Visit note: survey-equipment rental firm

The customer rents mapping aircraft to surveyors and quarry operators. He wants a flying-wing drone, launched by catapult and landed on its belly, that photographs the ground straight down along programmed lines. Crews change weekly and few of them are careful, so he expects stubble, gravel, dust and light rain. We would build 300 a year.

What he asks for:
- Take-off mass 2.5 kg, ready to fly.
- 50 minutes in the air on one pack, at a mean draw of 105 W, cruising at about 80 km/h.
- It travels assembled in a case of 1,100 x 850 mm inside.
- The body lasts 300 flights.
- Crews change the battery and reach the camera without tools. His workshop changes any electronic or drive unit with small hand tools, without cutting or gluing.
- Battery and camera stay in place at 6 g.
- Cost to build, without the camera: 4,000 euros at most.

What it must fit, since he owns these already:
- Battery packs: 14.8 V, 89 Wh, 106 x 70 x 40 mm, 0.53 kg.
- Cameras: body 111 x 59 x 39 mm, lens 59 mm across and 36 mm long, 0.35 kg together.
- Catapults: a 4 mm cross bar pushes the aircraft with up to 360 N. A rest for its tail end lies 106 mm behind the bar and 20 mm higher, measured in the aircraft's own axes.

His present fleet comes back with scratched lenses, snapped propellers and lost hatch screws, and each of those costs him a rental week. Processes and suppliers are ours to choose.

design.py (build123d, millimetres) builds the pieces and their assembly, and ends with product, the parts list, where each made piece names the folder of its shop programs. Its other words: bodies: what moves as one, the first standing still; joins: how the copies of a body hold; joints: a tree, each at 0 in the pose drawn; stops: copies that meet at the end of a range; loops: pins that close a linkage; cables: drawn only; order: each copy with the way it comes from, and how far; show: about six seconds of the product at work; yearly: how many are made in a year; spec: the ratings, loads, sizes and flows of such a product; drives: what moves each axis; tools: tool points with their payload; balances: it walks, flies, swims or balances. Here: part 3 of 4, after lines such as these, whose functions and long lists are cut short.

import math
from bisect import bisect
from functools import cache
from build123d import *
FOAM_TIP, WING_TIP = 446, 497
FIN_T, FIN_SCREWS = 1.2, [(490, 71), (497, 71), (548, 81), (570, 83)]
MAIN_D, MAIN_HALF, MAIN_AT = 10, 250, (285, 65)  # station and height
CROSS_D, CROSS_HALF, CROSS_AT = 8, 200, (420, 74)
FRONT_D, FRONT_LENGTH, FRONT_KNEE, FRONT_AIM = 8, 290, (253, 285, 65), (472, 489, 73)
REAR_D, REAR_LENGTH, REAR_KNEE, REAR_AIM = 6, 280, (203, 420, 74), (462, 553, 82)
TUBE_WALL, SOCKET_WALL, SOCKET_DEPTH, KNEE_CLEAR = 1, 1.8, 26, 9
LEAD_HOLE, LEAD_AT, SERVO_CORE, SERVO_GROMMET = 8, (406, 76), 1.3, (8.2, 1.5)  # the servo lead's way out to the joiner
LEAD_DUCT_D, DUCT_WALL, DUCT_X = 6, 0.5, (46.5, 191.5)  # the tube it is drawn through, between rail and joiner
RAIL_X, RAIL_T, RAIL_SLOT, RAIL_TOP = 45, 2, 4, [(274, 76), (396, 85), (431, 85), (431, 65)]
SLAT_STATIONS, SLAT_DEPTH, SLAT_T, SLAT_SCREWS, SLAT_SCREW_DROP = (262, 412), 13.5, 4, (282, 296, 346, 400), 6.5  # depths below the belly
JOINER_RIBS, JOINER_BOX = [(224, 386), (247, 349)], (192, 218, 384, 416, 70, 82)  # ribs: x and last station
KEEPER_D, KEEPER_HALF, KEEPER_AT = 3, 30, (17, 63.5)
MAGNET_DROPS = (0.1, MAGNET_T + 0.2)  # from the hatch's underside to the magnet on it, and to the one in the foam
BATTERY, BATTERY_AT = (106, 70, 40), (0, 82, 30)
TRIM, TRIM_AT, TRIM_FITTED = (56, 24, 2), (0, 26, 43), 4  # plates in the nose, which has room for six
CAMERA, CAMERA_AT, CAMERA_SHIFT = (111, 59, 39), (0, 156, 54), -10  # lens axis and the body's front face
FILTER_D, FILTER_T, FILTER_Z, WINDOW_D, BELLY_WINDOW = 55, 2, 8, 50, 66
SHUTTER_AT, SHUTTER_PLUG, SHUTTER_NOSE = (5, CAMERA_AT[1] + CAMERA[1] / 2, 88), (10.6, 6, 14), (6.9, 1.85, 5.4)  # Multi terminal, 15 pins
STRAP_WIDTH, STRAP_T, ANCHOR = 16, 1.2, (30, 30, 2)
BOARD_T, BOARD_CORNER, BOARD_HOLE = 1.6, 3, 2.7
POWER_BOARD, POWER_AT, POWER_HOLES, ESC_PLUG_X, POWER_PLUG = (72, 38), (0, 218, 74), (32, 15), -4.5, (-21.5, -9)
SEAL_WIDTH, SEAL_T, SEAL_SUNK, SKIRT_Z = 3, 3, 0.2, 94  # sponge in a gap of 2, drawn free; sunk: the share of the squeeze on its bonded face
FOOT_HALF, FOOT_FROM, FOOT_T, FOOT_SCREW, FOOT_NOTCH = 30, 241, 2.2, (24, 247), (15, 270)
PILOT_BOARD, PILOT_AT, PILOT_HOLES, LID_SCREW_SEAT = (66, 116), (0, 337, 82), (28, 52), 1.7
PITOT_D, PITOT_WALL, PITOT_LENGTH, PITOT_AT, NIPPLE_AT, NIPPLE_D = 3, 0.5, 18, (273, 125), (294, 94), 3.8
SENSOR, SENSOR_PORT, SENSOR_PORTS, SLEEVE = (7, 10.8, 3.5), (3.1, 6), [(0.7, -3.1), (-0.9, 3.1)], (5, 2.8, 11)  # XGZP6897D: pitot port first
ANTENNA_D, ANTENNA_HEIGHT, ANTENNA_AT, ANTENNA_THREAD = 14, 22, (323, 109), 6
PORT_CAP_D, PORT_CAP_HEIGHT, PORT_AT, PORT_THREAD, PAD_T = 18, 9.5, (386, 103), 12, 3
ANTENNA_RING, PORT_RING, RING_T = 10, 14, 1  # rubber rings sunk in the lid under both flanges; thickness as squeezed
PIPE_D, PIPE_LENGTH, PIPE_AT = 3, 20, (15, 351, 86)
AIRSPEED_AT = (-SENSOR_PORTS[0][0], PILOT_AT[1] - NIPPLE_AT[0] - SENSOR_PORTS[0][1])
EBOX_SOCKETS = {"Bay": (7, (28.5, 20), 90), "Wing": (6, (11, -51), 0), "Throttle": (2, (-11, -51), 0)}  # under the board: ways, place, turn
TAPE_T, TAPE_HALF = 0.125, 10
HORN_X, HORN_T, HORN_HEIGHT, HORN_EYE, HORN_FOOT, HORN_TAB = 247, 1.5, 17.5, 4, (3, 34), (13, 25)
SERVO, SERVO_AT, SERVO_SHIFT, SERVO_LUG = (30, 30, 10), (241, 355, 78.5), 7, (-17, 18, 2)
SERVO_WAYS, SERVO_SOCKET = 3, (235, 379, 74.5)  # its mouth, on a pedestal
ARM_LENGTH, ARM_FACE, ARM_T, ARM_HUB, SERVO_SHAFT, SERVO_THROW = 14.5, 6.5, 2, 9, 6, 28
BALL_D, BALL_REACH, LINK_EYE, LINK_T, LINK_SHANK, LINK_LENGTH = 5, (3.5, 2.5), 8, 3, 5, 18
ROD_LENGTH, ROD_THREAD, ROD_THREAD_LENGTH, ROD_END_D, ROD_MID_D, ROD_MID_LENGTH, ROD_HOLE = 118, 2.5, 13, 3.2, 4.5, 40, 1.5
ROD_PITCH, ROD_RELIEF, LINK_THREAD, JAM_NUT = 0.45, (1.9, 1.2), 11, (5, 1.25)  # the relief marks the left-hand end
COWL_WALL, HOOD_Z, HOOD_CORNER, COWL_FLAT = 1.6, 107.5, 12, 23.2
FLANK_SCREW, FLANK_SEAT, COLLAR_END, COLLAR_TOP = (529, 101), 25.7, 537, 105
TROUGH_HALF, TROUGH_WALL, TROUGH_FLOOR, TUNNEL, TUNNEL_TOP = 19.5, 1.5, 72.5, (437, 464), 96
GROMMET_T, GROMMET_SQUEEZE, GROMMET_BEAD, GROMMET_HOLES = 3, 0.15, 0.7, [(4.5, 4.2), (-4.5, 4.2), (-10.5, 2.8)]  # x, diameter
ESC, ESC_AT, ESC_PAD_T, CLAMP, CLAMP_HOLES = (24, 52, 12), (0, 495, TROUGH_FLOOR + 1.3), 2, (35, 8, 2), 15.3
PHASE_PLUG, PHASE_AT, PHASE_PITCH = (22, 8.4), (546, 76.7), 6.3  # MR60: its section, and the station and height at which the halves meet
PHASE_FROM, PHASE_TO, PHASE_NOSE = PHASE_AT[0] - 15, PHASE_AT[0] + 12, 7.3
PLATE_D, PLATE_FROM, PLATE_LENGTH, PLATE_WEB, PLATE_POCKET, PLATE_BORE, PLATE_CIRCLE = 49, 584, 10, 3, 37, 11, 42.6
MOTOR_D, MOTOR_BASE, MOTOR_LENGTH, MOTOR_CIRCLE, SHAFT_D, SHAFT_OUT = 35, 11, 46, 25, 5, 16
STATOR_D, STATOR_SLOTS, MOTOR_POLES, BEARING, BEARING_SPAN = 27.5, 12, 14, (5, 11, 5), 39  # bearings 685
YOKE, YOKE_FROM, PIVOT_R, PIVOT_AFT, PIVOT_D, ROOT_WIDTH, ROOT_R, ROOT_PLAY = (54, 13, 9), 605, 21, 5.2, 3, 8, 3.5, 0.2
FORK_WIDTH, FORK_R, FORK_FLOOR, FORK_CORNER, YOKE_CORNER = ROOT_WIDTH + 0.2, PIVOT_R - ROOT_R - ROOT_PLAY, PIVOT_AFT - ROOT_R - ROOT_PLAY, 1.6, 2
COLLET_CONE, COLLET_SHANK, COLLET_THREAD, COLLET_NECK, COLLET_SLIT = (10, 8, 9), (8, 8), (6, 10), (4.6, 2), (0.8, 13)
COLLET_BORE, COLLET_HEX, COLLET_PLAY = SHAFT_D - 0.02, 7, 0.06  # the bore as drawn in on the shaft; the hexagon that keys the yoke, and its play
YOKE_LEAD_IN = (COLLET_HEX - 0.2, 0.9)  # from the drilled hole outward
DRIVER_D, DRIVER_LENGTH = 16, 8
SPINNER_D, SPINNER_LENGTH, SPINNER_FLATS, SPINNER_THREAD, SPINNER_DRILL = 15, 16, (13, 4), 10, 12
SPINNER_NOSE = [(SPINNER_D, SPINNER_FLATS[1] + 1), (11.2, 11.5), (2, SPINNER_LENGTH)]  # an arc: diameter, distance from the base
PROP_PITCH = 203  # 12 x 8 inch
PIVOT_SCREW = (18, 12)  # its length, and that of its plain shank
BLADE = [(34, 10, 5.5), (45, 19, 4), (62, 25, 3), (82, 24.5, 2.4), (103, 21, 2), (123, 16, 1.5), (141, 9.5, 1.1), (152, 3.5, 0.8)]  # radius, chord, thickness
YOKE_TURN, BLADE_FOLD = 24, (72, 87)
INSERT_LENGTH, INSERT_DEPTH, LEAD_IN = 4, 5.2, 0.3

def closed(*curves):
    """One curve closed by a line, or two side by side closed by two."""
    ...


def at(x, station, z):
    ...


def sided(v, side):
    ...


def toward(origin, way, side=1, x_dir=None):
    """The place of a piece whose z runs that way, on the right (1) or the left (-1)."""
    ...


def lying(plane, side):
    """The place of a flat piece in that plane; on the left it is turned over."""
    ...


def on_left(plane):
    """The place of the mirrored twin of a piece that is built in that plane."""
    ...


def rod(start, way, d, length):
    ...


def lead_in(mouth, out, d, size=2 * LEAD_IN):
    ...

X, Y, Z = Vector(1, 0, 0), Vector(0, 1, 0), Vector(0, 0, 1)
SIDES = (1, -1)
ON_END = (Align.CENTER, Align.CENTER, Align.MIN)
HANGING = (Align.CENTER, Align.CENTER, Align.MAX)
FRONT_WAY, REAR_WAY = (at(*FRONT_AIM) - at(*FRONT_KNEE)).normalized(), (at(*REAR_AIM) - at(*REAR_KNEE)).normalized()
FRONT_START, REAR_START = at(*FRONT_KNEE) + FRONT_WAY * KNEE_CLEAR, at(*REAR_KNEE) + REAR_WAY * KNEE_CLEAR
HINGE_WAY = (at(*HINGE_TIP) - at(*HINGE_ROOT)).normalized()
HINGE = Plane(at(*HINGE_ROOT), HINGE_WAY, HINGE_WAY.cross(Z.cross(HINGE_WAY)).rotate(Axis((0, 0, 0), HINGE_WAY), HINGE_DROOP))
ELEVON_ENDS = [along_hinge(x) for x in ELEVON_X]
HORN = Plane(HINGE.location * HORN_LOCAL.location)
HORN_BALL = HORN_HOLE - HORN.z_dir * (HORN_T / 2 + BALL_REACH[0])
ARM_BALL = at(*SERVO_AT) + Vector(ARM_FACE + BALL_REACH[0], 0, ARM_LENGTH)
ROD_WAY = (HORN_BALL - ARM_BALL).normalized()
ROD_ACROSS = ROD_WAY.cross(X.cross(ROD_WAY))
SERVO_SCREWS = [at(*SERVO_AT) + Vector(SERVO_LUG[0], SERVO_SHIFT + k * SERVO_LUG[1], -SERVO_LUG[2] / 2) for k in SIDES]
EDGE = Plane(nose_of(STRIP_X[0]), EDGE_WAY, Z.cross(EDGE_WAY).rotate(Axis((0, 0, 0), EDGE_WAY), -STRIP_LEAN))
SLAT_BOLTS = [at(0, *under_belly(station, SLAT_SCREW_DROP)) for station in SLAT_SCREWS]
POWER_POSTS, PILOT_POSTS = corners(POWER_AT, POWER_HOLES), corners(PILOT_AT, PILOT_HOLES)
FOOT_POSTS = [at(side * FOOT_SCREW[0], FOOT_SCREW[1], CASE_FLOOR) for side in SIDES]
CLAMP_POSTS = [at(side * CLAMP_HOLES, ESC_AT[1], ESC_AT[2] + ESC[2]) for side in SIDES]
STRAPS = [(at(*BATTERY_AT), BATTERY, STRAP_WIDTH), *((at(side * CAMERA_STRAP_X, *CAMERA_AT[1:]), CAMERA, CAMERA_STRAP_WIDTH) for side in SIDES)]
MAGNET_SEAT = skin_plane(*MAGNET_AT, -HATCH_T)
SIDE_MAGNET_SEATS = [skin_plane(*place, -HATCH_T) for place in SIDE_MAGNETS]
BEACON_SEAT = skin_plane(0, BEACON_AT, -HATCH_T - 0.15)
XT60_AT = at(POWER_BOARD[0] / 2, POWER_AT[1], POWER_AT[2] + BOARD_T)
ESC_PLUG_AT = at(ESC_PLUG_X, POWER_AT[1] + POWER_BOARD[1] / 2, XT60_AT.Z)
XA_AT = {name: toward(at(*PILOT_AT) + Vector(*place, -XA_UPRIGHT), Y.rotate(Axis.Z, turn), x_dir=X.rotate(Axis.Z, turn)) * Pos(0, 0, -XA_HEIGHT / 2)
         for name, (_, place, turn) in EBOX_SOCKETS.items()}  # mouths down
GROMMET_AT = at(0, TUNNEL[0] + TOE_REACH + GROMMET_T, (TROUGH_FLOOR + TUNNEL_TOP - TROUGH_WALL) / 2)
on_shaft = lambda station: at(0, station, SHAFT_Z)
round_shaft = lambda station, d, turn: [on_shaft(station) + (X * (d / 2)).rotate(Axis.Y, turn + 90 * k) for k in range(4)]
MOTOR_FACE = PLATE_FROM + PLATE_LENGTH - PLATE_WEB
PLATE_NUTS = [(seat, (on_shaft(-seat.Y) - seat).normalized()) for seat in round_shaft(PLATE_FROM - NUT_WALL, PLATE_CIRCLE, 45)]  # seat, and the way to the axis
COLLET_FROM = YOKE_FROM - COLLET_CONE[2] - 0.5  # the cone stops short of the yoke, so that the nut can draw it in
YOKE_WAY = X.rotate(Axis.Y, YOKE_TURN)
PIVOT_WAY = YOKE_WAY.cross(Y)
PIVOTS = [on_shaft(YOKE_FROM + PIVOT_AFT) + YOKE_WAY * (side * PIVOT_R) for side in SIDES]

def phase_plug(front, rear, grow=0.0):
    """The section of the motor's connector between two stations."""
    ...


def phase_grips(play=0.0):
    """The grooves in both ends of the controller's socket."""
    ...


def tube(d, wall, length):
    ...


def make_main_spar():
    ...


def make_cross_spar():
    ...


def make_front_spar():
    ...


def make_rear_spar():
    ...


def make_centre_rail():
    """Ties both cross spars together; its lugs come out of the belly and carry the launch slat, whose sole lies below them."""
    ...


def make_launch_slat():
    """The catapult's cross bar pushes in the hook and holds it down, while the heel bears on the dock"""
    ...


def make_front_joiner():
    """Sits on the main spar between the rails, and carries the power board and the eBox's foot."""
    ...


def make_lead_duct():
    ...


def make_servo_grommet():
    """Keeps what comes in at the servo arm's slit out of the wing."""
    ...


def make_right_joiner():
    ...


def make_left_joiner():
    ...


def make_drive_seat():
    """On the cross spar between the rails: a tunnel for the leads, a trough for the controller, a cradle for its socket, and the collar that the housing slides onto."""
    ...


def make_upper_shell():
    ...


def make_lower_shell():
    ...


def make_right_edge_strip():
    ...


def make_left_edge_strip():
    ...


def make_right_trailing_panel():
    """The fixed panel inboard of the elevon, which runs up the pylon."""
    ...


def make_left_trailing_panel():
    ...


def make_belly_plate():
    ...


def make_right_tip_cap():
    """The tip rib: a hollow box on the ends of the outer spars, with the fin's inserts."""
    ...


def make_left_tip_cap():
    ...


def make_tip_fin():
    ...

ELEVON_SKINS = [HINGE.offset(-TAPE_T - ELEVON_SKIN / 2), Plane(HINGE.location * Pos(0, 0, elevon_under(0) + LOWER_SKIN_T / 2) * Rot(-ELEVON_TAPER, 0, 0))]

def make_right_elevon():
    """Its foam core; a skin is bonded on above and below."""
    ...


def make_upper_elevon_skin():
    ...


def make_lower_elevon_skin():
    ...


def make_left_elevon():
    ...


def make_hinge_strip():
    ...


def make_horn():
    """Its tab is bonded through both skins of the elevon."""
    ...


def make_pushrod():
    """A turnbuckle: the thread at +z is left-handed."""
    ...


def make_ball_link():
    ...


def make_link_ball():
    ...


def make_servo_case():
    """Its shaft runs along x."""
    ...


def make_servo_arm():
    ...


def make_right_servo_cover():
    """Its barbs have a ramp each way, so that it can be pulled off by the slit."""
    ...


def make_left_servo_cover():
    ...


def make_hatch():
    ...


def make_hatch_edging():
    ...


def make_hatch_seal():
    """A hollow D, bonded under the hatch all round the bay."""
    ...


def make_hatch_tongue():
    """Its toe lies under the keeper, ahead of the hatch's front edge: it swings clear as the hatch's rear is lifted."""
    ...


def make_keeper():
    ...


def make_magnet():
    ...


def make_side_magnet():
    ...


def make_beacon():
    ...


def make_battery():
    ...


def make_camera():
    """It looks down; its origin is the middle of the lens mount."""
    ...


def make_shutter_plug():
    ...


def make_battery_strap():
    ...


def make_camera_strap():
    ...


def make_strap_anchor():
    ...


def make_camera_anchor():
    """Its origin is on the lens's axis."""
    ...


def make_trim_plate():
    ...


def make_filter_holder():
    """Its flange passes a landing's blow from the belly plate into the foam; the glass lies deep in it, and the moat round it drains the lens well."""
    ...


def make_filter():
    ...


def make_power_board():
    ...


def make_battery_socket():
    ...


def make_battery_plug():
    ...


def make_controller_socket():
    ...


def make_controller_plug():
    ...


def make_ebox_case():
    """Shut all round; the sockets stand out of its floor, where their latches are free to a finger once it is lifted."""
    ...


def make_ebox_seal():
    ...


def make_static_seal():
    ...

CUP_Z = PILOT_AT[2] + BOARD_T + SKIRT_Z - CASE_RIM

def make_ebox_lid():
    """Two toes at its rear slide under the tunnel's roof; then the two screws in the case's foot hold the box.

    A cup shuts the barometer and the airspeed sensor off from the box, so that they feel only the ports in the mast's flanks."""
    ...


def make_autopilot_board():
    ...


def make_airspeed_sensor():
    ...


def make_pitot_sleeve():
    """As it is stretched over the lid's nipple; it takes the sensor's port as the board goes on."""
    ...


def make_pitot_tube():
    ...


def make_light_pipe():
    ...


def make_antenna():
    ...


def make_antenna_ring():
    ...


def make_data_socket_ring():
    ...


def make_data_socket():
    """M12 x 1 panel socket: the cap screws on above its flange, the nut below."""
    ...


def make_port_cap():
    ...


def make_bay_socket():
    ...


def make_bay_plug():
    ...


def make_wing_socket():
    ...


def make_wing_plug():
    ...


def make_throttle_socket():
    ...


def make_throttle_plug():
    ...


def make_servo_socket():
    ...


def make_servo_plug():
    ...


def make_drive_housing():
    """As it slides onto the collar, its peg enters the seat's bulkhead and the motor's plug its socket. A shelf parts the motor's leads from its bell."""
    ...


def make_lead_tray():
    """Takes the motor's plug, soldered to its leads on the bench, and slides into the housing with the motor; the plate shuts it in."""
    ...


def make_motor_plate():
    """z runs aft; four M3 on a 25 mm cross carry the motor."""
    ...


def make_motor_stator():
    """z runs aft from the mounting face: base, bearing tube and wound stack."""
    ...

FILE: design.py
def make_motor_rotor():
    """Bell, magnets and shaft."""
    length = MOTOR_LENGTH - MOTOR_BASE - 0.6
    with BuildPart() as part:
        add(rod((0, 0, -MOTOR_LENGTH), Z, MOTOR_D, length))
        chamfer(part.edges().sort_by(Axis.Z)[0], 2)
        add(rod((0, 0, 4 - MOTOR_LENGTH), Z, MOTOR_D - 3, length), mode=Mode.SUBTRACT)
        with Locations((0, 0, -MOTOR_BASE - 2)):
            with PolarLocations(STATOR_D / 2 + 1.5, MOTOR_POLES):
                Box(2.4, 5, BEARING_SPAN - MOTOR_BASE - 4, align=HANGING)
        with Locations((0, 0, -MOTOR_LENGTH)):
            with PolarLocations(10, 6):
                Cylinder(3.5, 4, align=ON_END, mode=Mode.SUBTRACT)
        add(rod((0, 0, -MOTOR_LENGTH), Z, 6.8, MOTOR_LENGTH - BEARING_SPAN))
        add(rod((0, 0, -MOTOR_LENGTH), Z, SHAFT_D, MOTOR_LENGTH + SHAFT_OUT))
        add(rod((0, 0, 0.05), Z, 6.8, 2.5))  # the collar that takes forward thrust
    return part.part


def make_bearing():
    bore, outside, width = BEARING
    return tube(outside, (outside - bore) / 2, width)


def make_speed_controller():
    with BuildPart() as part:
        Box(*ESC, align=ON_END)
        with Locations((0, 0, ESC[2])):
            with GridLocations(3.6, 0, 6, 1):  # fins
                Box(2, ESC[1], 3, align=HANGING, mode=Mode.SUBTRACT)
    return part.part


def make_phase_socket():
    with BuildPart() as part:
        add(phase_plug(PHASE_FROM, PHASE_AT[0]))
        add([phase_plug(PHASE_AT[0] - PHASE_NOSE - 0.2, PHASE_AT[0], -1), *phase_grips()], mode=Mode.SUBTRACT)
    return part.part


def make_phase_plug():
    with BuildPart() as part:
        add([phase_plug(PHASE_AT[0], PHASE_TO), phase_plug(PHASE_AT[0] - PHASE_NOSE, PHASE_AT[0], -0.98)])
    return part.part


def make_controller_pad():
    with BuildPart() as part:
        with BuildSketch():
            RectangleRounded(ESC[0], ESC[1], 2)
        extrude(amount=ESC_PAD_T / 2, both=True)
    return part.part


def make_lead_grommet():
    """Two of them shut the tunnel round the leads, so that cooling air and rain stay in the drive housing; the upper one pulls out."""
    with BuildPart() as part:
        with BuildSketch():
            Rectangle(2 * (TROUGH_HALF - TROUGH_WALL + GROMMET_SQUEEZE), GROMMET_AT.Z - TROUGH_FLOOR + GROMMET_SQUEEZE, align=(Align.CENTER, Align.MIN))
            for x, d in GROMMET_HOLES:
                with Locations((x, 0)):
                    Circle(d / 2, mode=Mode.SUBTRACT)
        extrude(amount=GROMMET_T / 2, both=True)
    return part.part


def make_controller_clamp():
    with BuildPart() as part:
        with BuildSketch():
            RectangleRounded(*CLAMP[:2], 2)
            with GridLocations(2 * CLAMP_HOLES, 0, 2, 1):
                Circle(1.1, mode=Mode.SUBTRACT)
        extrude(amount=CLAMP[2] / 2, both=True)
    return part.part


COLLET_STEPS = [COLLET_CONE[2], COLLET_CONE[2] + COLLET_SHANK[1], COLLET_CONE[2] + COLLET_SHANK[1] + COLLET_NECK[1], COLLET_CONE[2] + COLLET_SHANK[1] + COLLET_THREAD[1]]
COLLET_BORE_DEPTH = COLLET_SLIT[1] + 1


def make_collet():
    """z runs aft from the slit end."""
    cone, shank, neck, end = COLLET_STEPS
    r = (COLLET_SHANK[0] - COLLET_PLAY) / 2
    with BuildPart() as part:
        with BuildSketch(Plane.XZ):
            Polygon((0, 0), (COLLET_CONE[0] / 2, 0), (r, cone), (r, shank - 0.4), (r - 0.4, shank), (COLLET_NECK[0] / 2, shank), (COLLET_NECK[0] / 2, neck),
                    (COLLET_THREAD[0] / 2, neck), (COLLET_THREAD[0] / 2, end - 0.6), (COLLET_THREAD[0] / 2 - 0.6, end), (0, end), align=None)
        revolve(axis=Axis.Z)
        with BuildSketch(Plane.XY.offset(cone)):
            Circle(COLLET_CONE[0])
            RegularPolygon((COLLET_HEX - COLLET_PLAY) / 2, 6, major_radius=False, mode=Mode.SUBTRACT)
        extrude(amount=COLLET_SHANK[1], mode=Mode.SUBTRACT)
        Cylinder(COLLET_BORE / 2, COLLET_BORE_DEPTH, align=ON_END, mode=Mode.SUBTRACT)
        add(lead_in((0, 0, 0), -Z, COLLET_BORE, LEAD_IN), mode=Mode.SUBTRACT)
        Box(COLLET_SLIT[0], 2 * COLLET_CONE[0], COLLET_SLIT[1], align=ON_END, mode=Mode.SUBTRACT)
    return part.part


cone_d = lambda z: COLLET_CONE[0] - (COLLET_CONE[0] - COLLET_CONE[1] + COLLET_PLAY) * z / COLLET_CONE[2]
DRIVER_FROM = YOKE_FROM - DRIVER_LENGTH
DRIVER_BORE = (cone_d(DRIVER_FROM - COLLET_FROM), COLLET_SHANK[0] + 0.2)
DRIVER_CONE = (DRIVER_BORE[0] - DRIVER_BORE[1]) / (cone_d(0) - cone_d(1))


def make_prop_driver():
    """The yoke presses it onto the collet's cone."""
    with BuildPart() as part:
        with BuildSketch(Plane.XZ):
            Polygon((DRIVER_BORE[0] / 2, 0), (DRIVER_D / 2 - 1, 0), (DRIVER_D / 2, 1), (DRIVER_D / 2, DRIVER_LENGTH), (DRIVER_BORE[1] / 2, DRIVER_LENGTH), (DRIVER_BORE[1] / 2, DRIVER_CONE), align=None)
        revolve(axis=Axis.Z)
    return part.part


def make_yoke():
    """z runs aft. The floor of each fork stops the blade open, its end wall folded."""
    with BuildPart() as part:
        with BuildSketch():
            RectangleRounded(*YOKE[:2], YOKE_CORNER)
            RegularPolygon(COLLET_HEX / 2, 6, major_radius=False, mode=Mode.SUBTRACT)
        extrude(amount=YOKE[2])
        add(lead_in((0, 0, 0), -Z, *YOKE_LEAD_IN), mode=Mode.SUBTRACT)
        with BuildSketch(Plane.XY.offset(FORK_FLOOR)):
            with GridLocations(2 * FORK_R + YOKE[1], 0, 2, 1):
                RectangleRounded(YOKE[1], FORK_WIDTH, FORK_CORNER)
        extrude(amount=YOKE[2], mode=Mode.SUBTRACT)
        add([rod((side * PIVOT_R, -YOKE[1], PIVOT_AFT), Y, PIVOT_D + 0.1, 2 * YOKE[1]) for side in SIDES], mode=Mode.SUBTRACT)
    return part.part


def make_spinner():
    """The nut that draws collet, driver and yoke together."""
    with BuildPart() as part:
        with BuildSketch(Plane.XZ):
            with BuildLine():
                nose = [(d / 2, z) for d, z in SPINNER_NOSE]
                Polyline(nose[2], (0, SPINNER_LENGTH), (0, SPINNER_DRILL + 1.5), (2.5, SPINNER_DRILL), (2.5, SPINNER_THREAD), (COLLET_THREAD[0] / 2, SPINNER_THREAD), (COLLET_THREAD[0] / 2, 0), (SPINNER_D / 2, 0), nose[0])
                ThreePointArc(nose)
            make_face()
        revolve(axis=Axis.Z)
        with GridLocations(SPINNER_FLATS[0] + 4, 0, 2, 1):
            Box(4, SPINNER_D, SPINNER_FLATS[1], align=ON_END, mode=Mode.SUBTRACT)
    return part.part


def make_blade():
    """It lies along x from its pivot (z), and thrusts toward +y."""
    def foil(radius, chord, thick):
        turn = math.degrees(math.atan2(PROP_PITCH, 2 * math.pi * radius))
        shape = [(0.6, 0.06), (0.25, 0.55), (-0.15, 0.7), (-0.34, 0.42), (-0.4, 0), (-0.32, -0.28), (-0.1, -0.3), (0.25, -0.2), (0.6, -0.06)]
        points = [Vector(radius - PIVOT_R, v * thick, u * chord).rotate(Axis.X, turn * min(1, (radius - 28) / 20)) for u, v in shape]
        return closed(Edge.make_spline(points, parameters=list(range(len(points)))))
    with BuildPart() as part:
        with BuildSketch():
            with Locations((3.5, 0)):
                SlotCenterToCenter(7, 2 * ROOT_R)
        extrude(amount=ROOT_WIDTH / 2, both=True)
        fillet(part.edges().filter_by(Plane.XY), FORK_CORNER + 0.1)
        add(Solid.make_loft([foil(PIVOT_R + 7, 6.4, 5), *(foil(*row) for row in BLADE)]))
        Hole(PIVOT_D / 2 + 0.03)
    return part.part


# ---------------------------------------------------------------- fasteners
def make_screw(d, length, head, height, pan=True):
    with BuildPart() as part:
        Cylinder(head / 2, height, align=ON_END)
        fillet(part.edges().sort_by(Axis.Z)[-1], height * (0.55 if pan else 0.1))
        Cylinder(d / 2, length, align=HANGING)
        with BuildSketch(Plane.XY.offset(height)):
            if pan:
                Rectangle(d * 1.05, d / 4)
                Rectangle(d / 4, d * 1.05)
            else:
                RegularPolygon(d * 0.48, 6)
        extrude(amount=-height / 2, mode=Mode.SUBTRACT)
    return part.part


def make_countersunk(d, length, head):
    with BuildPart() as part:
        Cone(d / 2, head / 2, (head - d) / 2, align=HANGING)
        Cylinder(d / 2, length, align=HANGING)
        with BuildSketch():
            RegularPolygon(d * 0.35, 6)
        extrude(amount=-1.1, mode=Mode.SUBTRACT)
    return part.part


def make_nut(d, flats, height, ring=0.0):
    with BuildPart() as part:
        with BuildSketch():
            RegularPolygon(flats / 2, 6, major_radius=False)
        extrude(amount=height)
        if ring:
            Cylinder(flats * 0.47, height + ring, align=ON_END)
        Hole(d / 2)
    return part.part


def make_insert(d):
    with BuildPart() as part:
        Cylinder((d + 1) / 2, INSERT_LENGTH, align=HANGING)
        Hole(d / 2)
    return part.part


if __name__ == "__main__":
    m2x6, m2x12, m25x6, m25x8 = make_screw(2, 6, 4, 1.6), make_screw(2, 12, 4, 1.6), make_screw(2.5, 6, 5, 2.1), make_screw(2.5, 8, 5, 2.1)
    m3x6, m3x12, pivot_screw = make_screw(3, 6, 5.6, 2.4), make_screw(3, 12, 5.6, 2.4), make_screw(PIVOT_D, PIVOT_SCREW[0], 5.5, 3, pan=False)
    m2x5, servo_socket, servo_plug = make_screw(2, 5, 4, 1.6), make_servo_socket(), make_servo_plug()
    nut_m2, nut_m3, insert_m2, insert_m25 = make_nut(2, 4, 1.6, 0.6), make_nut(3, 5.5, 2.4, 1.6), make_insert(2), make_insert(2.5)
    front_spar, rear_spar, slat, fin = make_front_spar(), make_rear_spar(), make_launch_slat(), make_tip_fin()
    tape, horn, pushrod, link, ball = make_hinge_strip(), make_horn(), make_pushrod(), make_ball_link(), make_link_ball()
    servo, arm, magnet, side_magnet, pipe = make_servo_case(), make_servo_arm(), make_magnet(), make_side_magnet(), make_light_pipe()
    bearing, blade, flank_screw = make_bearing(), make_blade(), make_countersunk(2.5, 6, 5.6)
    upper_skin, lower_skin, jam_nut, plate_screw = make_upper_elevon_skin(), make_lower_elevon_skin(), make_nut(ROD_THREAD, *JAM_NUT), make_screw(2, 16, 4, 1.6)
    camera_strap, camera_anchor, trim_plate, grommet = make_camera_strap(), make_camera_anchor(), make_trim_plate(), make_lead_grommet()
    upright = lambda x: Location(Plane.YZ.offset(x))
    aft = lambda station, x_dir=X: toward(on_shaft(station), -Y, x_dir=x_dir)
    ball_seats = [(ARM_BALL, X), (HORN_BALL, -HORN.z_dir)]
    fin_screws = [(at(WING_TIP, *screw), side) for side in SIDES for screw in FIN_SCREWS]
    assembly = Compound(children=[
        Location() * make_lower_shell(),  # Lower wing shell-1
        Location() * make_upper_shell(),  # Upper wing shell-1
        toward(at(-MAIN_HALF, *MAIN_AT), X) * make_main_spar(),  # Main spar-1
        toward(at(-CROSS_HALF, *CROSS_AT), X) * make_cross_spar(),  # Cross spar-1
        *[toward(FRONT_START, FRONT_WAY, side) * front_spar for side in SIDES],  # Front spar
        *[toward(REAR_START, REAR_WAY, side) * rear_spar for side in SIDES],  # Rear spar
        *[upright(side * RAIL_X) * make_centre_rail() for side in SIDES],  # Centre rail
        Location() * make_front_joiner(),  # Front joiner-1
        Location() * make_right_joiner(),  # Right wing joiner-1
        Location() * make_left_joiner(),  # Left wing joiner-1
        *[toward(at(JOINER_BOX[0] + SERVO_GROMMET[1] / 2, *LEAD_AT), X, side, Z) * make_servo_grommet() for side in SIDES],  # Servo lead grommet
        *[toward(at(DUCT_X[0], *LEAD_AT), X, side) * make_lead_duct() for side in SIDES],  # Lead duct
        Location() * make_drive_seat(),  # Drive seat-1
        *[upright(side * (RAIL_X + (RAIL_T + SLAT_T) / 2)) * slat for side in SIDES],  # Launch slat
        *[toward(bolt + X * (RAIL_X + RAIL_T / 2 + SLAT_T), X, side) * m3x12 for side in SIDES for bolt in SLAT_BOLTS],  # Slat screw
        *[toward(bolt + X * (RAIL_X - RAIL_T / 2), -X, side, Y) * nut_m3 for side in SIDES for bolt in SLAT_BOLTS],  # Slat locknut
        EDGE.location * make_right_edge_strip(),  # Right leading edge strip-1
        on_left(EDGE) * make_left_edge_strip(),  # Left leading edge strip-1
        Location() * make_right_trailing_panel(),  # Right trailing panel-1
        Location() * make_left_trailing_panel(),  # Left trailing panel-1
        Location() * make_belly_plate(),  # Belly plate-1
        Location() * make_right_tip_cap(),  # Right tip cap-1
        Location() * make_left_tip_cap(),  # Left tip cap-1
        *[upright(side * (WING_TIP + FIN_T / 2)) * fin for side in SIDES],  # Tip fin
        *[toward(point, X, side) * insert_m2 for point, side in fin_screws],  # Fin insert
        *[toward(point + X * FIN_T, X, side) * m2x5 for point, side in fin_screws],  # Fin screw
        HINGE.location * make_right_elevon(),  # Right elevon-1
        on_left(HINGE) * make_left_elevon(),  # Left elevon-1

        *[lying(ELEVON_SKINS[0], side) * upper_skin for side in SIDES],  # Upper elevon skin
        *[lying(ELEVON_SKINS[1], side) * lower_skin for side in SIDES],  # Lower elevon skin
        *[lying(HINGE.offset(-TAPE_T / 2), side) * tape for side in SIDES],  # Hinge strip
        *[lying(HORN, side) * horn for side in SIDES],  # Horn
        *[toward(at(*SERVO_AT), Z * side, side, X) * servo for side in SIDES],  # Servo case
        *[toward(at(*SERVO_AT), Z, side, X) * arm for side in SIDES],  # Servo arm
        *[toward(seat, Z, side) * insert_m2 for side in SIDES for seat in SERVO_SCREWS],  # Servo insert
        *[toward(seat + Z * SERVO_LUG[2], Z, side) * m2x6 for side in SIDES for seat in SERVO_SCREWS],  # Servo screw
        *[toward(at(*SERVO_SOCKET), Z, side, -Y * side) * servo_socket for side in SIDES],  # Servo socket
        *[toward(at(*SERVO_SOCKET), Z, side, -Y * side) * servo_plug for side in SIDES],  # Servo plug
        Location() * make_right_servo_cover(),  # Right servo cover-1
        Location() * make_left_servo_cover(),  # Left servo cover-1
        *[toward((ARM_BALL + HORN_BALL) / 2, ROD_WAY, side, ROD_ACROSS) * pushrod for side in SIDES],  # Pushrod
        *[toward(ARM_BALL, ROD_ACROSS, side, ROD_WAY) * link for side in SIDES],  # Ball link
        *[toward(HORN_BALL, ROD_ACROSS, side, -ROD_WAY) * link for side in SIDES],  # Left-hand ball link
        *[toward(ARM_BALL + ROD_WAY * LINK_LENGTH, ROD_WAY, side, ROD_ACROSS) * jam_nut for side in SIDES],  # Rod jam nut
        *[toward(HORN_BALL - ROD_WAY * LINK_LENGTH, -ROD_WAY, side, ROD_ACROSS) * jam_nut for side in SIDES],  # Left-hand jam nut
        *[toward(centre, out, side) * ball for side in SIDES for centre, out in ball_seats],  # Link ball
        *[toward(centre + out * BALL_REACH[1], out, side) * m2x12 for side in SIDES for centre, out in ball_seats],  # Link screw
        *[toward(centre - out * (BALL_REACH[0] + t), -out, side) * nut_m2 for side in SIDES for (centre, out), t in zip(ball_seats, (ARM_T, HORN_T))],  # Link locknut
        Location() * make_hatch(),  # Hatch-1
        Location() * make_hatch_edging(),  # Hatch edging-1
        Location() * make_hatch_seal(),  # Hatch seal-1
        Location() * make_hatch_tongue(),  # Hatch tongue-1
        toward(at(-KEEPER_HALF, *KEEPER_AT), X) * make_keeper(),  # Hatch keeper-1
        *[toward(MAGNET_SEAT.origin - MAGNET_SEAT.z_dir * drop, -MAGNET_SEAT.z_dir, side) * magnet for drop in MAGNET_DROPS for side in SIDES],  # Hatch magnet
        *[toward(seat.origin - seat.z_dir * drop, -seat.z_dir, side) * side_magnet for drop in MAGNET_DROPS for seat in SIDE_MAGNET_SEATS for side in SIDES],  # Hatch side magnet
        BEACON_SEAT.location * make_beacon(),  # Locator beacon-1
        Location(at(*BATTERY_AT)) * make_battery(),  # Battery-1
        *[Location(at(*TRIM_AT) + Z * (TRIM[2] * (k + 0.5))) * trim_plate for k in range(TRIM_FITTED)],  # Trim plate
        Location(at(*CAMERA_AT)) * make_camera(),  # Camera-1
        toward(at(*SHUTTER_AT), Y, x_dir=X) * make_shutter_plug(),  # Shutter plug-1
        Location(STRAPS[0][0]) * make_battery_strap(),  # Battery strap-1
        *[Location(centre) * camera_strap for centre, *_ in STRAPS[1:]],  # Camera strap
        Location(STRAPS[0][0] - Z * (ANCHOR[2] / 2)) * make_strap_anchor(),  # Strap anchor-1
        *[toward(at(*CAMERA_AT) - Z * (ANCHOR[2] / 2), Z, side, X) * camera_anchor for side in SIDES],  # Camera anchor
        Location() * make_filter_holder(),  # Filter holder-1
        Location(at(*CAMERA_AT[:2], FILTER_Z)) * make_filter(),  # Lens filter window-1
        Location(at(*POWER_AT)) * make_power_board(),  # Power board-1
        Location(XT60_AT) * make_battery_socket(),  # Battery socket-1
        Location(XT60_AT) * make_battery_plug(),  # Battery plug-1
        Location(ESC_PLUG_AT, 90) * make_controller_socket(),  # Controller socket-1
        Location(ESC_PLUG_AT, 90) * make_controller_plug(),  # Controller plug-1
        *[Location(post) * insert_m25 for post in (*POWER_POSTS, *FOOT_POSTS)],  # Deck insert
        *[Location(post + Z * BOARD_T) * m25x6 for post in POWER_POSTS],  # Power board screw
        *[Location(post + Z * FOOT_T) * m25x6 for post in FOOT_POSTS],  # eBox screw
        Location() * make_ebox_case(),  # eBox case-1
        Pos(0, 0, SKIRT_Z + SEAL_SUNK - SEAL_T / 2) * make_ebox_seal(),  # eBox seal-1
        Location() * make_ebox_lid(),  # eBox lid-1
        Location(at(*PILOT_AT)) * make_autopilot_board(),  # Autopilot board-1
        Location(at(*PILOT_AT) + Vector(*AIRSPEED_AT, BOARD_T)) * make_airspeed_sensor(),  # Airspeed sensor-1
        Location(at(0, *NIPPLE_AT) - Z * (SLEEVE[2] / 2)) * make_pitot_sleeve(),  # Pitot sleeve-1
        Pos(0, 0, CUP_Z + SEAL_SUNK - SEAL_T / 2) * make_static_seal(),  # Static seal-1
        *[toward(post + Z * BOARD_T, -Z) * insert_m25 for post in PILOT_POSTS],  # Lid insert
        *[toward(post - Z * LID_SCREW_SEAT, -Z) * m25x8 for post in PILOT_POSTS],  # Lid screw
        toward(at(0, *PITOT_AT), -Y) * make_pitot_tube(),  # Pitot tube-1
        *[Location(at(side * PIPE_AT[0], *PIPE_AT[1:])) * pipe for side in SIDES],  # Light pipe
        Location(at(0, *ANTENNA_AT) - Z * RING_T) * make_antenna_ring(),  # Antenna ring-1
        Location(at(0, *PORT_AT) - Z * RING_T) * make_data_socket_ring(),  # Data socket ring-1
        Location(at(0, *ANTENNA_AT)) * make_antenna(),  # Radio antenna-1
        toward(at(0, *ANTENNA_AT) - Z * PAD_T, -Z) * make_nut(ANTENNA_THREAD, 10, 3.2),  # Antenna nut-1
        Location(at(0, *PORT_AT)) * make_data_socket(),  # Data socket-1
        toward(at(0, *PORT_AT) - Z * PAD_T, -Z) * make_nut(PORT_THREAD, 15, 3),  # Data socket nut-1
        Location(at(0, *PORT_AT)) * make_port_cap(),  # Data socket cap-1
        XA_AT["Bay"] * make_bay_socket(),  # Bay socket-1
        XA_AT["Bay"] * make_bay_plug(),  # Bay plug-1
        XA_AT["Wing"] * make_wing_socket(),  # Wing socket-1
        XA_AT["Wing"] * make_wing_plug(),  # Wing plug-1
        XA_AT["Throttle"] * make_throttle_socket(),  # Throttle socket-1
        XA_AT["Throttle"] * make_throttle_plug(),  # Throttle plug-1
        *[toward(GROMMET_AT, Y * way, x_dir=X) * grommet for way in SIDES],  # Lead grommet
        Location(at(*ESC_AT[:2], (TROUGH_FLOOR + ESC_AT[2]) / 2)) * make_controller_pad(),  # Controller pad-1
        Location(at(*ESC_AT)) * make_speed_controller(),  # Speed controller-1
        Location(at(*ESC_AT) + Z * (ESC[2] + CLAMP[2] / 2)) * make_controller_clamp(),  # Controller clamp-1
        *[Location(post) * insert_m2 for post in CLAMP_POSTS],  # Clamp insert
        *[Location(post + Z * CLAMP[2]) * m2x6 for post in CLAMP_POSTS],  # Clamp screw
        Location() * make_phase_socket(),  # Phase socket-1
        Location() * make_phase_plug(),  # Phase plug-1
        Location() * make_lead_tray(),  # Lead tray-1
        Location() * make_drive_housing(),  # Drive housing-1
        *[toward(at(COWL_FLAT - 0.1, *FLANK_SCREW), X, side) * insert_m25 for side in SIDES],  # Flank insert
        *[toward(at(FLANK_SEAT, *FLANK_SCREW), X, side) * flank_screw for side in SIDES],  # Flank screw
        aft(PLATE_FROM) * make_motor_plate(),  # Motor plate-1
        *[toward(seat, Y, x_dir=inward) * nut_m2 for seat, inward in PLATE_NUTS],  # Plate locknut
        *[toward(point, -Y) * plate_screw for point in round_shaft(PLATE_FROM + PLATE_LENGTH, PLATE_CIRCLE, 45)],  # Plate screw with thread lock
        *[toward(point, -Y) * m3x6 for point in round_shaft(PLATE_FROM + PLATE_LENGTH, MOTOR_CIRCLE, 0)],  # Motor screw with thread lock
        aft(MOTOR_FACE) * make_motor_stator(),  # Motor stator-1
        aft(MOTOR_FACE) * make_motor_rotor(),  # Motor rotor-1
        *[aft(MOTOR_FACE - depth) * bearing for depth in (BEARING[2], BEARING_SPAN)],  # Motor bearing
        aft(COLLET_FROM, YOKE_WAY) * make_collet(),  # Collet-1
        aft(DRIVER_FROM) * make_prop_driver(),  # Prop driver-1
        aft(YOKE_FROM, YOKE_WAY) * make_yoke(),  # Yoke-1
        aft(YOKE_FROM + YOKE[2], YOKE_WAY) * make_spinner(),  # Spinner nut-1
        *[toward(pivot, PIVOT_WAY * side, x_dir=YOKE_WAY * side) * Rot(0, 0, -fold) * blade for pivot, side, fold in zip(PIVOTS, SIDES, BLADE_FOLD)],  # Propeller blade
        *[toward(pivot + PIVOT_WAY * (side * YOKE[1] / 2), PIVOT_WAY * side) * pivot_screw for pivot, side in zip(PIVOTS, SIDES)],  # Blade screw
        *[toward(pivot - PIVOT_WAY * (side * YOKE[1] / 2), PIVOT_WAY * -side) * nut_m3 for pivot, side in zip(PIVOTS, SIDES)],  # Blade locknut
    ])

# ---------------------------------------------------------------- product
FOAM, CARBON, GREY, BLACK = "#3f4347 plastic", "#1d1f22 plastic", "#aeb6bb plastic", "#151618 plastic"
ANODISED = "black anodised"
LAMINATE = "phenolic laminate"
HANDS = ("right", "left")


def made(folder, material, finish, **more):
    return {"folder": folder, "material": material, "finish": finish, **more}


def bought(name, material, finish, grams, **more):
    return {"bought": name, "material": material, "finish": finish, "grams": grams, **more}


def thread(male, d, pitch, start, end, **more):
    return {"male": male, "d": d, "pitch": pitch, "from": list(start), "to": list(end), **more}


def copies(name, *numbers):
    return [f"{name}-{k}" for k in numbers]


def put(names, way=None, travel=0, **more):
    names = [name if name[0] == "@" or name[-1].isdigit() else name + "-1" for name in ([names] if isinstance(names, str) else names)]
    return {"put": names, **({} if way is None else {"from": list(way), "travel": travel}), **more}


def group(name, *steps):
    return {"group": name, "steps": list(steps)}


def cable(d, finish, *points):
    """Each point: x, station, z and the way that the cable runs there."""
    return {"d": d, "finish": finish, "through": [["airframe", list(at(x, s, z)), list(at(*way))] for x, s, z, way in points]}


SERVO_UNIT = "waterproof digital wing servo with arm, 30 x 30 x 10, 5 V, 0.6 N m, 0.15 s per 60 deg, metal gears 300:1, two ball bearings, potentiometer"
MOTOR_UNIT = "brushless outrunner motor 3546, 750 rpm/V, 14.8 V 700 W, 12 slots 14 magnets, two ball bearings 685ZZ, sensorless"
LINK_UNIT = "pair of ball links M2.5, right- and left-hand, with 5 mm balls"
carbon_tube = lambda d, length: bought(f"roll-wrapped carbon tube {d} x {d - 2 * TUBE_WALL} x {length}", "carbon fibre", CARBON, round(math.pi * (d - TUBE_WALL) * TUBE_WALL * length * 1.55e-3))
standard = lambda name, *pieces: {piece: {"bought": name} for piece in pieces}

pieces = {
    "Lower wing shell": made("lower_shell", "foam", FOAM),
    "Upper wing shell": made("upper_shell", "foam", FOAM),
    "Main spar": carbon_tube(MAIN_D, 2 * MAIN_HALF),
    "Cross spar": carbon_tube(CROSS_D, 2 * CROSS_HALF),
    "Front spar": carbon_tube(FRONT_D, FRONT_LENGTH),
    "Rear spar": carbon_tube(REAR_D, REAR_LENGTH),
    "Centre rail": made("centre_rail", LAMINATE, CARBON),
    "Front joiner": made("front_joiner", "PA12", BLACK),
    "Drive seat": made("drive_seat", "PA12", BLACK),
    "Launch slat": made("launch_slat", "acetal (POM)", BLACK),
    "Belly plate": made("belly_plate", "PC", CARBON),
    "Tip fin": made("tip_fin", LAMINATE, CARBON),
    "Hinge strip": made("hinge_strip", "PET", "#4a4e52 plastic", flexible=True),
    "Horn": made("horn", LAMINATE, CARBON),
    "Servo case": bought(SERVO_UNIT, "aluminium", BLACK, 21),
    "Servo arm": bought(SERVO_UNIT, "aluminium", BLACK, 3),
    "Upper elevon skin": made("upper_elevon_skin", LAMINATE, "#34373b paint"),
    "Lower elevon skin": made("lower_elevon_skin", LAMINATE, "#34373b paint"),
    # One turn of the rod changes its length by 0.9 mm and the elevon by 3 degrees; the jam nuts lock it.
    "Pushrod": made("pushrod", "aluminium 7075-T6", ANODISED,
                    threads=[thread(True, ROD_THREAD, ROD_PITCH, (0, 0, k * ROD_LENGTH / 2), (0, 0, k * (ROD_LENGTH / 2 - ROD_THREAD_LENGTH + ROD_RELIEF[1])), left=k > 0) for k in SIDES]),
    **{name: bought(LINK_UNIT, "PA6-GF30", BLACK, 0.5, threads=[thread(False, ROD_THREAD, ROD_PITCH, (LINK_LENGTH, 0, 0), (LINK_LENGTH - LINK_THREAD, 0, 0), left=left)])
       for name, left in (("Ball link", False), ("Left-hand ball link", True))},
    "Link ball": bought(LINK_UNIT, "stainless steel", "steel", 0.5),
    "Hatch": made("hatch", "PC", "#2b2f34 paint"),
    "Hatch edging": bought("edge trim, U-profile for 1 mm sheet, cut to length", "TPE", "#e6c414 rubber", 9),
    "Hatch seal": bought("self-adhesive silicone seal, hollow D-profile 3 x 2.7, 50 Shore A, cut to length", "silicone", "black rubber", 3),
    "Trim plate": made("trim_plate", "steel DC01", "zinc steel"),
    "Hatch tongue": made("hatch_tongue", "PA12", BLACK),
    "Hatch keeper": made("hatch_keeper", "stainless steel 304", "steel"),
    "Locator beacon": bought("locator beacon 433 MHz with its own cell and wire aerial", "plastic", BLACK, 7),
    "Battery": bought("lithium-polymer battery 14.8 V 6 Ah 89 Wh, with protection and thermistor", "plastic", "#2a4f9b plastic", 530),
    "Camera": bought("mirrorless APS-C camera 16 MP with 15 mm lens, Multi terminal for a wired release and its own 7.2 V pack NP-FW50", "plastic", BLACK, 350),
    "Battery strap": bought("hook-and-loop strap 16 x 300", "fabric", "#b02020 fabric", 4),
    "Camera strap": bought("hook-and-loop strap 10 x 250", "fabric", "#b02020 fabric", 2),
    "Strap anchor": made("strap_anchor", LAMINATE, CARBON),
    "Camera anchor": made("camera_anchor", LAMINATE, CARBON),
    "Filter holder": made("filter_holder", "PA12", BLACK),
    "Lens filter window": bought("UV filter glass 55 x 2", "glass", "clear", 12),
    "Power board": made("power_board", "FR4", "green"),
    "Battery socket": bought("connector XT60PW-M, 60 A", "PA6", "yellow plastic", 5),
    "Battery plug": bought("connector XT60-F, 60 A, on the battery's lead", "PA6", "yellow plastic", 5),
    "Controller socket": bought("connector XT60PW-F, 60 A", "PA6", "yellow plastic", 4),
    "Controller plug": bought("connector XT60-M, 60 A, on the speed controller's leads", "PA6", "yellow plastic", 4),
    "eBox case": made("ebox_case", "PA12", GREY),
    "eBox seal": made("ebox_seal", "foam", "black rubber"),
    "Static seal": made("static_seal", "foam", "black rubber"),
    "Airspeed sensor": bought("differential pressure sensor XGZP6897D, 1 kPa", "plastic", BLACK, 0.5),
    "Pitot sleeve": bought("silicone tube 5 x 2.8, cut to length", "silicone", "clear", 0.2),
    "eBox lid": made("ebox_lid", "PA12", GREY),
    "Autopilot board": made("autopilot_board", "FR4", "green"),
    "Pitot tube": made("pitot_tube", "stainless steel 304", "steel"),
    "Light pipe": made("light_pipe", "acrylic", "clear"),
    "Radio antenna": bought("stub antenna 2.4 GHz with M6 x 0.75 stud and coaxial lead", "plastic", BLACK, 8, threads=[thread(True, ANTENNA_THREAD, 0.75, (0, 0, 0), (0, 0, -8))]),
    "Data socket": bought("sealed panel socket M12 x 1, 4 poles, for log download", "brass", BLACK, 6, threads=[thread(True, PORT_THREAD, 1, (0, 0, 0), (0, 0, -8)), thread(True, PORT_THREAD, 1, (0, 0, 1), (0, 0, 5))]),
    "Data socket nut": bought("panel nut M12 x 1", "brass", "nickel", 2, threads=[thread(False, PORT_THREAD, 1, (0, 0, 0), (0, 0, 3))]),
    "Data socket cap": bought("sealing cap M12 x 1", "plastic", BLACK, 2, threads=[thread(False, PORT_THREAD, 1, (0, 0, 1), (0, 0, 5.3))]),
    **{f"{name} socket": bought(f"connector JST B{ways:02d}B-XASK-1, 3 A", "PA6", "white plastic", 1) for name, (ways, *_) in EBOX_SOCKETS.items()},
    **{f"{name} plug": bought(f"locking plug JST XAP-{ways:02d}V-1, 3 A", "PA6", "white plastic", 1) for name, (ways, *_) in EBOX_SOCKETS.items()},
    "Servo socket": bought("connector JST XARR-03V, 3 A", "PA6", "white plastic", 0.7),
    "Servo plug": bought("locking plug JST XAP-03V-1, 3 A", "PA6", "white plastic", 0.5),
    "Shutter plug": bought("Multi terminal plug, 15 pins, on the release lead: focus, shutter and ground", "plastic", BLACK, 2),
    "Phase socket": bought("connector MR60-F, 3 poles, 60 A", "PA6", "yellow plastic", 4),
    "Phase plug": bought("connector MR60-M, 3 poles, 60 A", "PA6", "yellow plastic", 4),
    "Servo lead grommet": made("servo_grommet", "rubber EPDM", "black rubber"),
    "Lead duct": bought("polycarbonate tube 6 x 5, cut to 145", "PC", CARBON, 1.5),
    "Antenna ring": bought("flat rubber ring 10 x 6.2 x 1.2", "rubber EPDM", "black rubber", 0.1),
    "Data socket ring": bought("flat rubber ring 14 x 12.2 x 1.2", "rubber EPDM", "black rubber", 0.1),
    "Lead grommet": made("lead_grommet", "rubber EPDM", "black rubber"),
    "Controller pad": made("controller_pad", "foam", "black rubber"),
    "Speed controller": bought("brushless speed controller 14.8 V 60 A, reversing, with brake, heat sink and over-temperature cut-back", "aluminium", "aluminium", 48),
    "Controller clamp": made("controller_clamp", LAMINATE, CARBON),
    "Drive housing": made("drive_housing", "PA12", "#939d9f plastic"),
    "Lead tray": made("lead_tray", "PA12", "#939d9f plastic"),
    "Motor plate": made("motor_plate", "aluminium 6061-T6", "grey anodised aluminium"),
    "Motor stator": bought(MOTOR_UNIT, "steel", "copper", 92, threads=[thread(False, 3, 0.5, (x * MOTOR_CIRCLE / 2, y * MOTOR_CIRCLE / 2, 0), (x * MOTOR_CIRCLE / 2, y * MOTOR_CIRCLE / 2, -5)) for x, y in ((1, 0), (0, 1), (-1, 0), (0, -1))]),
    "Motor rotor": bought(MOTOR_UNIT, "steel", "blackened steel", 62),
    "Motor bearing": bought(MOTOR_UNIT, "steel", "steel", 2),
    "Collet": made("collet", "aluminium 7075-T6", "aluminium", threads=[thread(True, COLLET_THREAD[0], 1, (0, 0, COLLET_STEPS[2]), (0, 0, COLLET_STEPS[3]))]),
    "Prop driver": made("prop_driver", "aluminium 6061-T6", ANODISED),
    "Yoke": made("yoke", "aluminium 7075-T6", ANODISED),
    "Spinner nut": made("spinner_nut", "aluminium 6061-T6", ANODISED, threads=[thread(False, COLLET_THREAD[0], 1, (0, 0, 0), (0, 0, SPINNER_THREAD))]),
    "Propeller blade": bought("folding propeller blade 12 x 8 inch, carbon-filled nylon, 8 mm root", "PA6-GF30", BLACK, 9),
    "Blade screw": bought("blade pivot screw M3 x 18, class 12.9, socket head, with 12 mm of plain shank", "steel", "blackened steel", 1.5,
                          threads=[thread(True, PIVOT_D, 0.5, (0, 0, -PIVOT_SCREW[1]), (0, 0, -PIVOT_SCREW[0]))]),
    "Flank screw": {"bought": "ISO10642 M2.5x6", "finish": "stainless steel"},
    "Rod jam nut": {"bought": "ISO4035 M2.5", "finish": "blackened steel"},
    "Left-hand jam nut": bought("thin hexagon nut M2.5, left-hand", "steel", "blackened steel", 0.2, threads=[thread(False, ROD_THREAD, ROD_PITCH, (0, 0, 0), (0, 0, JAM_NUT[1]), left=True)]),
    **standard("MAGNET 10x3", "Hatch magnet"),
    **standard("MAGNET 8x3", "Hatch side magnet"),
    # Every screw that goes into an insert has thread lock on it
    **standard("ISO7045 M2x5", "Fin screw"),
    **standard("ISO7045 M2x6", "Servo screw", "Clamp screw"),
    **standard("ISO7045 M2x12", "Link screw"),
    **standard("ISO7045 M2x16", "Plate screw with thread lock"),
    **standard("ISO7045 M2.5x6", "Power board screw", "eBox screw"),
    **standard("ISO7045 M2.5x8", "Lid screw"),
    **standard("ISO7045 M3x6", "Motor screw with thread lock"),
    **standard("ISO7045 M3x12", "Slat screw"),
    **standard("ISO10511 M2", "Link locknut", "Plate locknut"),
    **standard("ISO10511 M3", "Slat locknut", "Blade locknut"),
    **standard("ISO4035 M6x0.75", "Antenna nut"),
    **standard("INSERT M2x4", "Fin insert", "Servo insert", "Clamp insert"),
    **standard("INSERT M2.5x4", "Deck insert", "Lid insert", "Flank insert"),
}
UPPER, LOWER = "Upper wing shell-1", "Lower wing shell-1"
TRIM_PLATES = copies("Trim plate", *range(1, TRIM_FITTED + 1))
MAGNETS_ON_HATCH, MAGNETS_IN_LEDGE = copies("Hatch side magnet", 1, 2, 3, 4), copies("Hatch side magnet", 5, 6, 7, 8)
# The hatch lifts off by hand, and battery, camera, eBox and drive come out; in flight they are one body with the wing
bodies = {"airframe": [], "propeller": ["Motor rotor-1", "Collet-1", "Prop driver-1", "Yoke-1", "Spinner nut-1", *copies("Blade screw", 1, 2), *copies("Blade locknut", 1, 2)]}
joints = [{"name": "propeller", "type": "hinge", "on": "airframe", "moves": "propeller", "at": list(on_shaft(MOTOR_FACE - BEARING_SPAN / 2)), "axis": list(Y)}]
drives = [{"joint": "propeller", "by": ["Motor stator-1", "Motor rotor-1"], "rated": 0.45, "peak": 0.6, "speed": 66600}]
joins = [  # the foam is flamed and primed before it is bonded
    [UPPER, LOWER, "glue"], *([name, shell, "glue"] for name in ("Main spar-1", "Cross spar-1", "Drive seat-1") for shell in (UPPER, LOWER)),
    ["Front joiner-1", "Main spar-1", "glue"], ["Drive seat-1", "Cross spar-1", "glue"], *([name, "Drive seat-1", "snap"] for name in copies("Lead grommet", 1, 2)),
    *([name, LOWER, "glue"] for name in ("Belly plate-1", "Filter holder-1", "Strap anchor-1", *copies("Camera anchor", 1, 2))), ["Filter holder-1", "Belly plate-1", "glue"],
    *([name, under, "glue"] for name, under in zip(TRIM_PLATES, (LOWER, *TRIM_PLATES))),  # on double-sided tape
    *([name, UPPER, "glue"] for name in ("Hatch keeper-1", *copies("Hatch magnet", 3, 4), *MAGNETS_IN_LEDGE)),
    *([name, "Hatch-1", "glue"] for name in ("Hatch tongue-1", "Hatch edging-1", "Hatch seal-1", *copies("Hatch magnet", 1, 2), *MAGNETS_ON_HATCH)),
    *([above, below, "magnet"] for above, below in zip(MAGNETS_ON_HATCH, MAGNETS_IN_LEDGE)),
    ["Locator beacon-1", "Hatch-1", "glue"],  # on self-adhesive hook-and-loop tape, so that it comes off for a new cell
    *([name, "eBox lid-1", "glue"] for name in ("Pitot tube-1", "eBox seal-1", "Static seal-1", *copies("Light pipe", 1, 2))), ["Pitot sleeve-1", "eBox lid-1", "press"],
    ["Lens filter window-1", "Filter holder-1", "glue"],  # an elastic bead in the gap round the glass
    *([name, "eBox lid-1", "press"] for name in ("Antenna ring-1", "Data socket ring-1")),
    ["Antenna nut-1", "Radio antenna-1", "glue"], ["Data socket nut-1", "Data socket-1", "glue"],  # thread lock that a spanner undoes; the nuts draw the flanges down on the rings
    ["Battery strap-1", "Battery-1", "tie"], *([name, "Camera-1", "tie"] for name in copies("Camera strap", 1, 2)),  # open straps, drawn tight under their anchors and shut by hook and loop
    *([f"{name} socket-1", "Power board-1", "solder"] for name in ("Battery", "Controller")), ["Phase socket-1", "Drive seat-1", "snap"], ["Phase plug-1", "Lead tray-1", "glue"],
    *([f"{name} plug-1", f"{name} socket-1", "press"] for name in ("Battery", "Controller", "Phase")), ["Shutter plug-1", "Camera-1", "press"],  # held by their spring contacts
    *([f"{name} socket-1", "Autopilot board-1", "solder"] for name in EBOX_SOCKETS), *([f"{name} plug-1", f"{name} socket-1", "snap"] for name in EBOX_SOCKETS),
    ["Airspeed sensor-1", "Autopilot board-1", "solder"],
    ["Collet-1", "Motor rotor-1", "clamp"],  # the driver's cone shuts the slit, with no screw across it
    ["Spinner nut-1", "Collet-1", "glue"],  # thread lock that a spanner undoes; the hexagon takes the torque both ways
    # All inserts are knurled, and melted in with a hot tip
    *([name, "Front joiner-1", "press"] for name in copies("Deck insert", *range(1, 7))),
    *([name, "eBox lid-1", "press"] for name in copies("Lid insert", 1, 2, 3, 4)),
    *([name, "Drive seat-1", "press"] for name in (*copies("Clamp insert", 1, 2), *copies("Flank insert", 1, 2))),
]
loops, stops, frame_steps, wing_steps, blade_steps, cables = [], [], [], [], [], []
ELEVON_THROW = (-24, 25)  # what the rod gives from the servo's throw
BLADE_OPEN, BLADE_SHUT = 1.9, 93.3  # where the root meets the fork's floor and its end wall

for k, hand, side, fold, pivot in zip((1, 2), HANDS, SIDES, BLADE_FOLD, PIVOTS):
    Hand, pair, four, way = hand.title(), (2 * k - 1, 2 * k), range(4 * k - 3, 4 * k + 1), lambda v: list(sided(v, side))
    joiner, cap, elevon, cover, strip, panel = (f"{Hand} {name}-1" for name in ("wing joiner", "tip cap", "elevon", "servo cover", "leading edge strip", "trailing panel"))
    skins, links, nuts = [f"{name} elevon skin-{k}" for name in ("Upper", "Lower")], [f"Ball link-{k}", f"Left-hand ball link-{k}"], [f"Rod jam nut-{k}", f"Left-hand jam nut-{k}"]
    pieces |= {
        f"{Hand} wing joiner": made(f"{hand}_joiner", "PA12", BLACK),
        f"{Hand} tip cap": made(f"{hand}_tip_cap", "PA12", "#393c40 plastic"),
        f"{Hand} leading edge strip": made(f"{hand}_edge_strip", "PC", "#393c40 plastic", flexible=True),
        f"{Hand} trailing panel": made(f"{hand}_trailing_panel", "PC", "#34373b paint"),
        f"{Hand} elevon": made(f"{hand}_elevon", "foam", FOAM),
        f"{Hand} servo cover": made(f"{hand}_servo_cover", "PA12", GREY),
    }
    at_arm, at_horn = ([f"{name}-{n}" for name in ("Link ball", "Link screw", "Link locknut")] for n in pair)
    bodies |= {f"{hand} servo arm": [f"Servo arm-{k}", *at_arm], f"{hand} pushrod": [f"Pushrod-{k}", *nuts, *links],
               f"{hand} elevon": [elevon, *skins, f"Horn-{k}", *at_horn], f"{hand} blade": [f"Propeller blade-{k}"]}
    joints += [
        {"name": f"{hand} servo", "type": "hinge", "on": "airframe", "moves": f"{hand} servo arm", "at": way(at(*SERVO_AT) - X * 4), "axis": list(-X), "range": [-SERVO_THROW, SERVO_THROW]},
        {"name": f"{hand} link", "type": "ball", "on": f"{hand} servo arm", "moves": f"{hand} pushrod", "at": way(ARM_BALL), "axis": way(ROD_WAY)},  # the link's eye rocks about 10 degrees on its ball
        {"name": f"{hand} elevon", "type": "hinge", "on": "airframe", "moves": f"{hand} elevon", "at": way(HINGE.from_local_coords((sum(ELEVON_ENDS) / 2, 0, -TAPE_T / 2))),
         "axis": way(HINGE_WAY * -side), "range": list(ELEVON_THROW), "flexes": f"Hinge strip-{k}"},
        {"name": f"{hand} blade", "type": "hinge", "on": "propeller", "moves": f"{hand} blade", "at": list(pivot), "axis": list(PIVOT_WAY * side),
         "range": [fold - BLADE_SHUT, fold + BLADE_OPEN], "holds_by": "load"},
    ]
    loops.append({"between": [f"{hand} pushrod", f"{hand} elevon"], "type": "ball", "at": way(HORN_BALL), "axis": way(X)})
    stops += [{"joint": f"{hand} blade", "at": angle, "between": [f"Propeller blade-{k}", "Yoke-1"]} for angle in joints[-1]["range"]]
    drives.append({"joint": f"{hand} servo", "by": [f"Servo case-{k}", f"Servo arm-{k}"], "rated": 0.25, "peak": 0.6, "speed": 400})
    joins += [
        *([name, shell, "glue"] for name in (joiner, f"Front spar-{k}", f"Rear spar-{k}", strip) for shell in (UPPER, LOWER)),
        *([joiner, name, "glue"] for name in ("Main spar-1", "Cross spar-1", f"Front spar-{k}", f"Rear spar-{k}")),
        *([f"Centre rail-{k}", name, "glue"] for name in ("Front joiner-1", "Drive seat-1", "Main spar-1", "Cross spar-1", LOWER)),
        *([name, UPPER, "glue"] for name in (cap, panel, f"Hinge strip-{k}", f"Lead duct-{k}")),
        *([cap, name, "glue"] for name in (LOWER, f"Front spar-{k}", f"Hinge strip-{k}", strip)), [f"Hinge strip-{k}", skins[0], "glue"], [cover, joiner, "snap"],
        *([name, elevon, "glue"] for name in skins), *([f"Horn-{k}", name, "glue"] for name in (elevon, *skins)),
        [f"Hatch magnet-{k}", f"Hatch magnet-{k + 2}", "magnet"], [f"Servo lead grommet-{k}", joiner, "press"],
        [f"Servo socket-{k}", joiner, "snap"], [f"Servo plug-{k}", f"Servo socket-{k}", "snap"],
        *([name, cap, "press"] for name in copies("Fin insert", *four)), *([name, joiner, "press"] for name in copies("Servo insert", *pair)),
    ]
    out, inward = way(X), way(-X)
    frame_steps += [
        put(f"Centre rail-{k}", out, 220), put(joiner, out, 45), put(copies("Servo insert", *pair), Z, 25), put(f"Servo lead grommet-{k}", inward, 10),
        put(f"Front spar-{k}", way(FRONT_WAY), 35), put(f"Rear spar-{k}", way(REAR_WAY), 35),
    ]
    wing_steps += [
        put(f"Launch slat-{k}", -Z, 20), put(copies("Slat screw", *four), out, 20), put(copies("Slat locknut", *four), inward, 12),
        put(cap, way(FRONT_WAY), 60), put(copies("Fin insert", *four), out, 10), put(strip, way(EDGE.z_dir), 60), put(panel, Z, 30),
        put(f"Servo socket-{k}", Z, 25), put([f"Servo case-{k}", f"Servo arm-{k}"], Z, 30), put(copies("Servo screw", *pair), Z, 25),
        put(f"Servo plug-{k}", path=[way(X * 9), [0, 0, 25]]), put(cover, Z, 30),
        group(f"{hand} surface", put(elevon), put(skins[0], way(HINGE.z_dir), 10), put(skins[1], way(-HINGE.z_dir), 10), put(f"Hinge strip-{k}", way(HINGE.z_dir), 10), put(f"Horn-{k}", way(HINGE.z_dir), 15)),
        put(f"@{hand} surface", way(HINGE.z_dir), 30),
        group(f"{hand} rod", put(f"Pushrod-{k}"), *(put(names, way(ROD_WAY * end), 15) for nut, link, n, end in zip(nuts, links, pair, (-1, 1)) for names in (nut, [link, f"Link ball-{n}"]))),
        put(f"@{hand} rod", Z, 30),
        *(step for n, axis in zip(pair, (X, -HORN.z_dir)) for step in (put(f"Link screw-{n}", way(axis), 18), put(f"Link locknut-{n}", way(-axis), 8))),
        put(f"Tip fin-{k}", out, 20), put(copies("Fin screw", *four), out, 12),
    ]
    blade_steps += [put(f"Propeller blade-{k}", -Y, 30), put(f"Blade screw-{k}", PIVOT_WAY * side, 25), put(f"Blade locknut-{k}", PIVOT_WAY * -side, 10)]

order = [  # the servo leads are drawn through their ducts once the upper shell is closed; every other lead goes in later, with its plug on
    group("frame", put("Main spar"), put("Front joiner", X, 320), put(copies("Deck insert", *range(1, 7)), Z, 12),
          group("rear frame", put("Cross spar"), put("Drive seat", X, 270), put("Lead grommet-1", path=[[0, 12, 0], [0, 0, 25]]),
                put(copies("Clamp insert", 1, 2), Z, 25), put("Flank insert-1", X, 10), put("Flank insert-2", -X, 10)),
          put("@rear frame", -Y, 30), *frame_steps),
    group("top", put("Upper wing shell"), put("Hatch keeper", -Z, 20), put(copies("Lead duct", 1, 2), -Z, 20)),
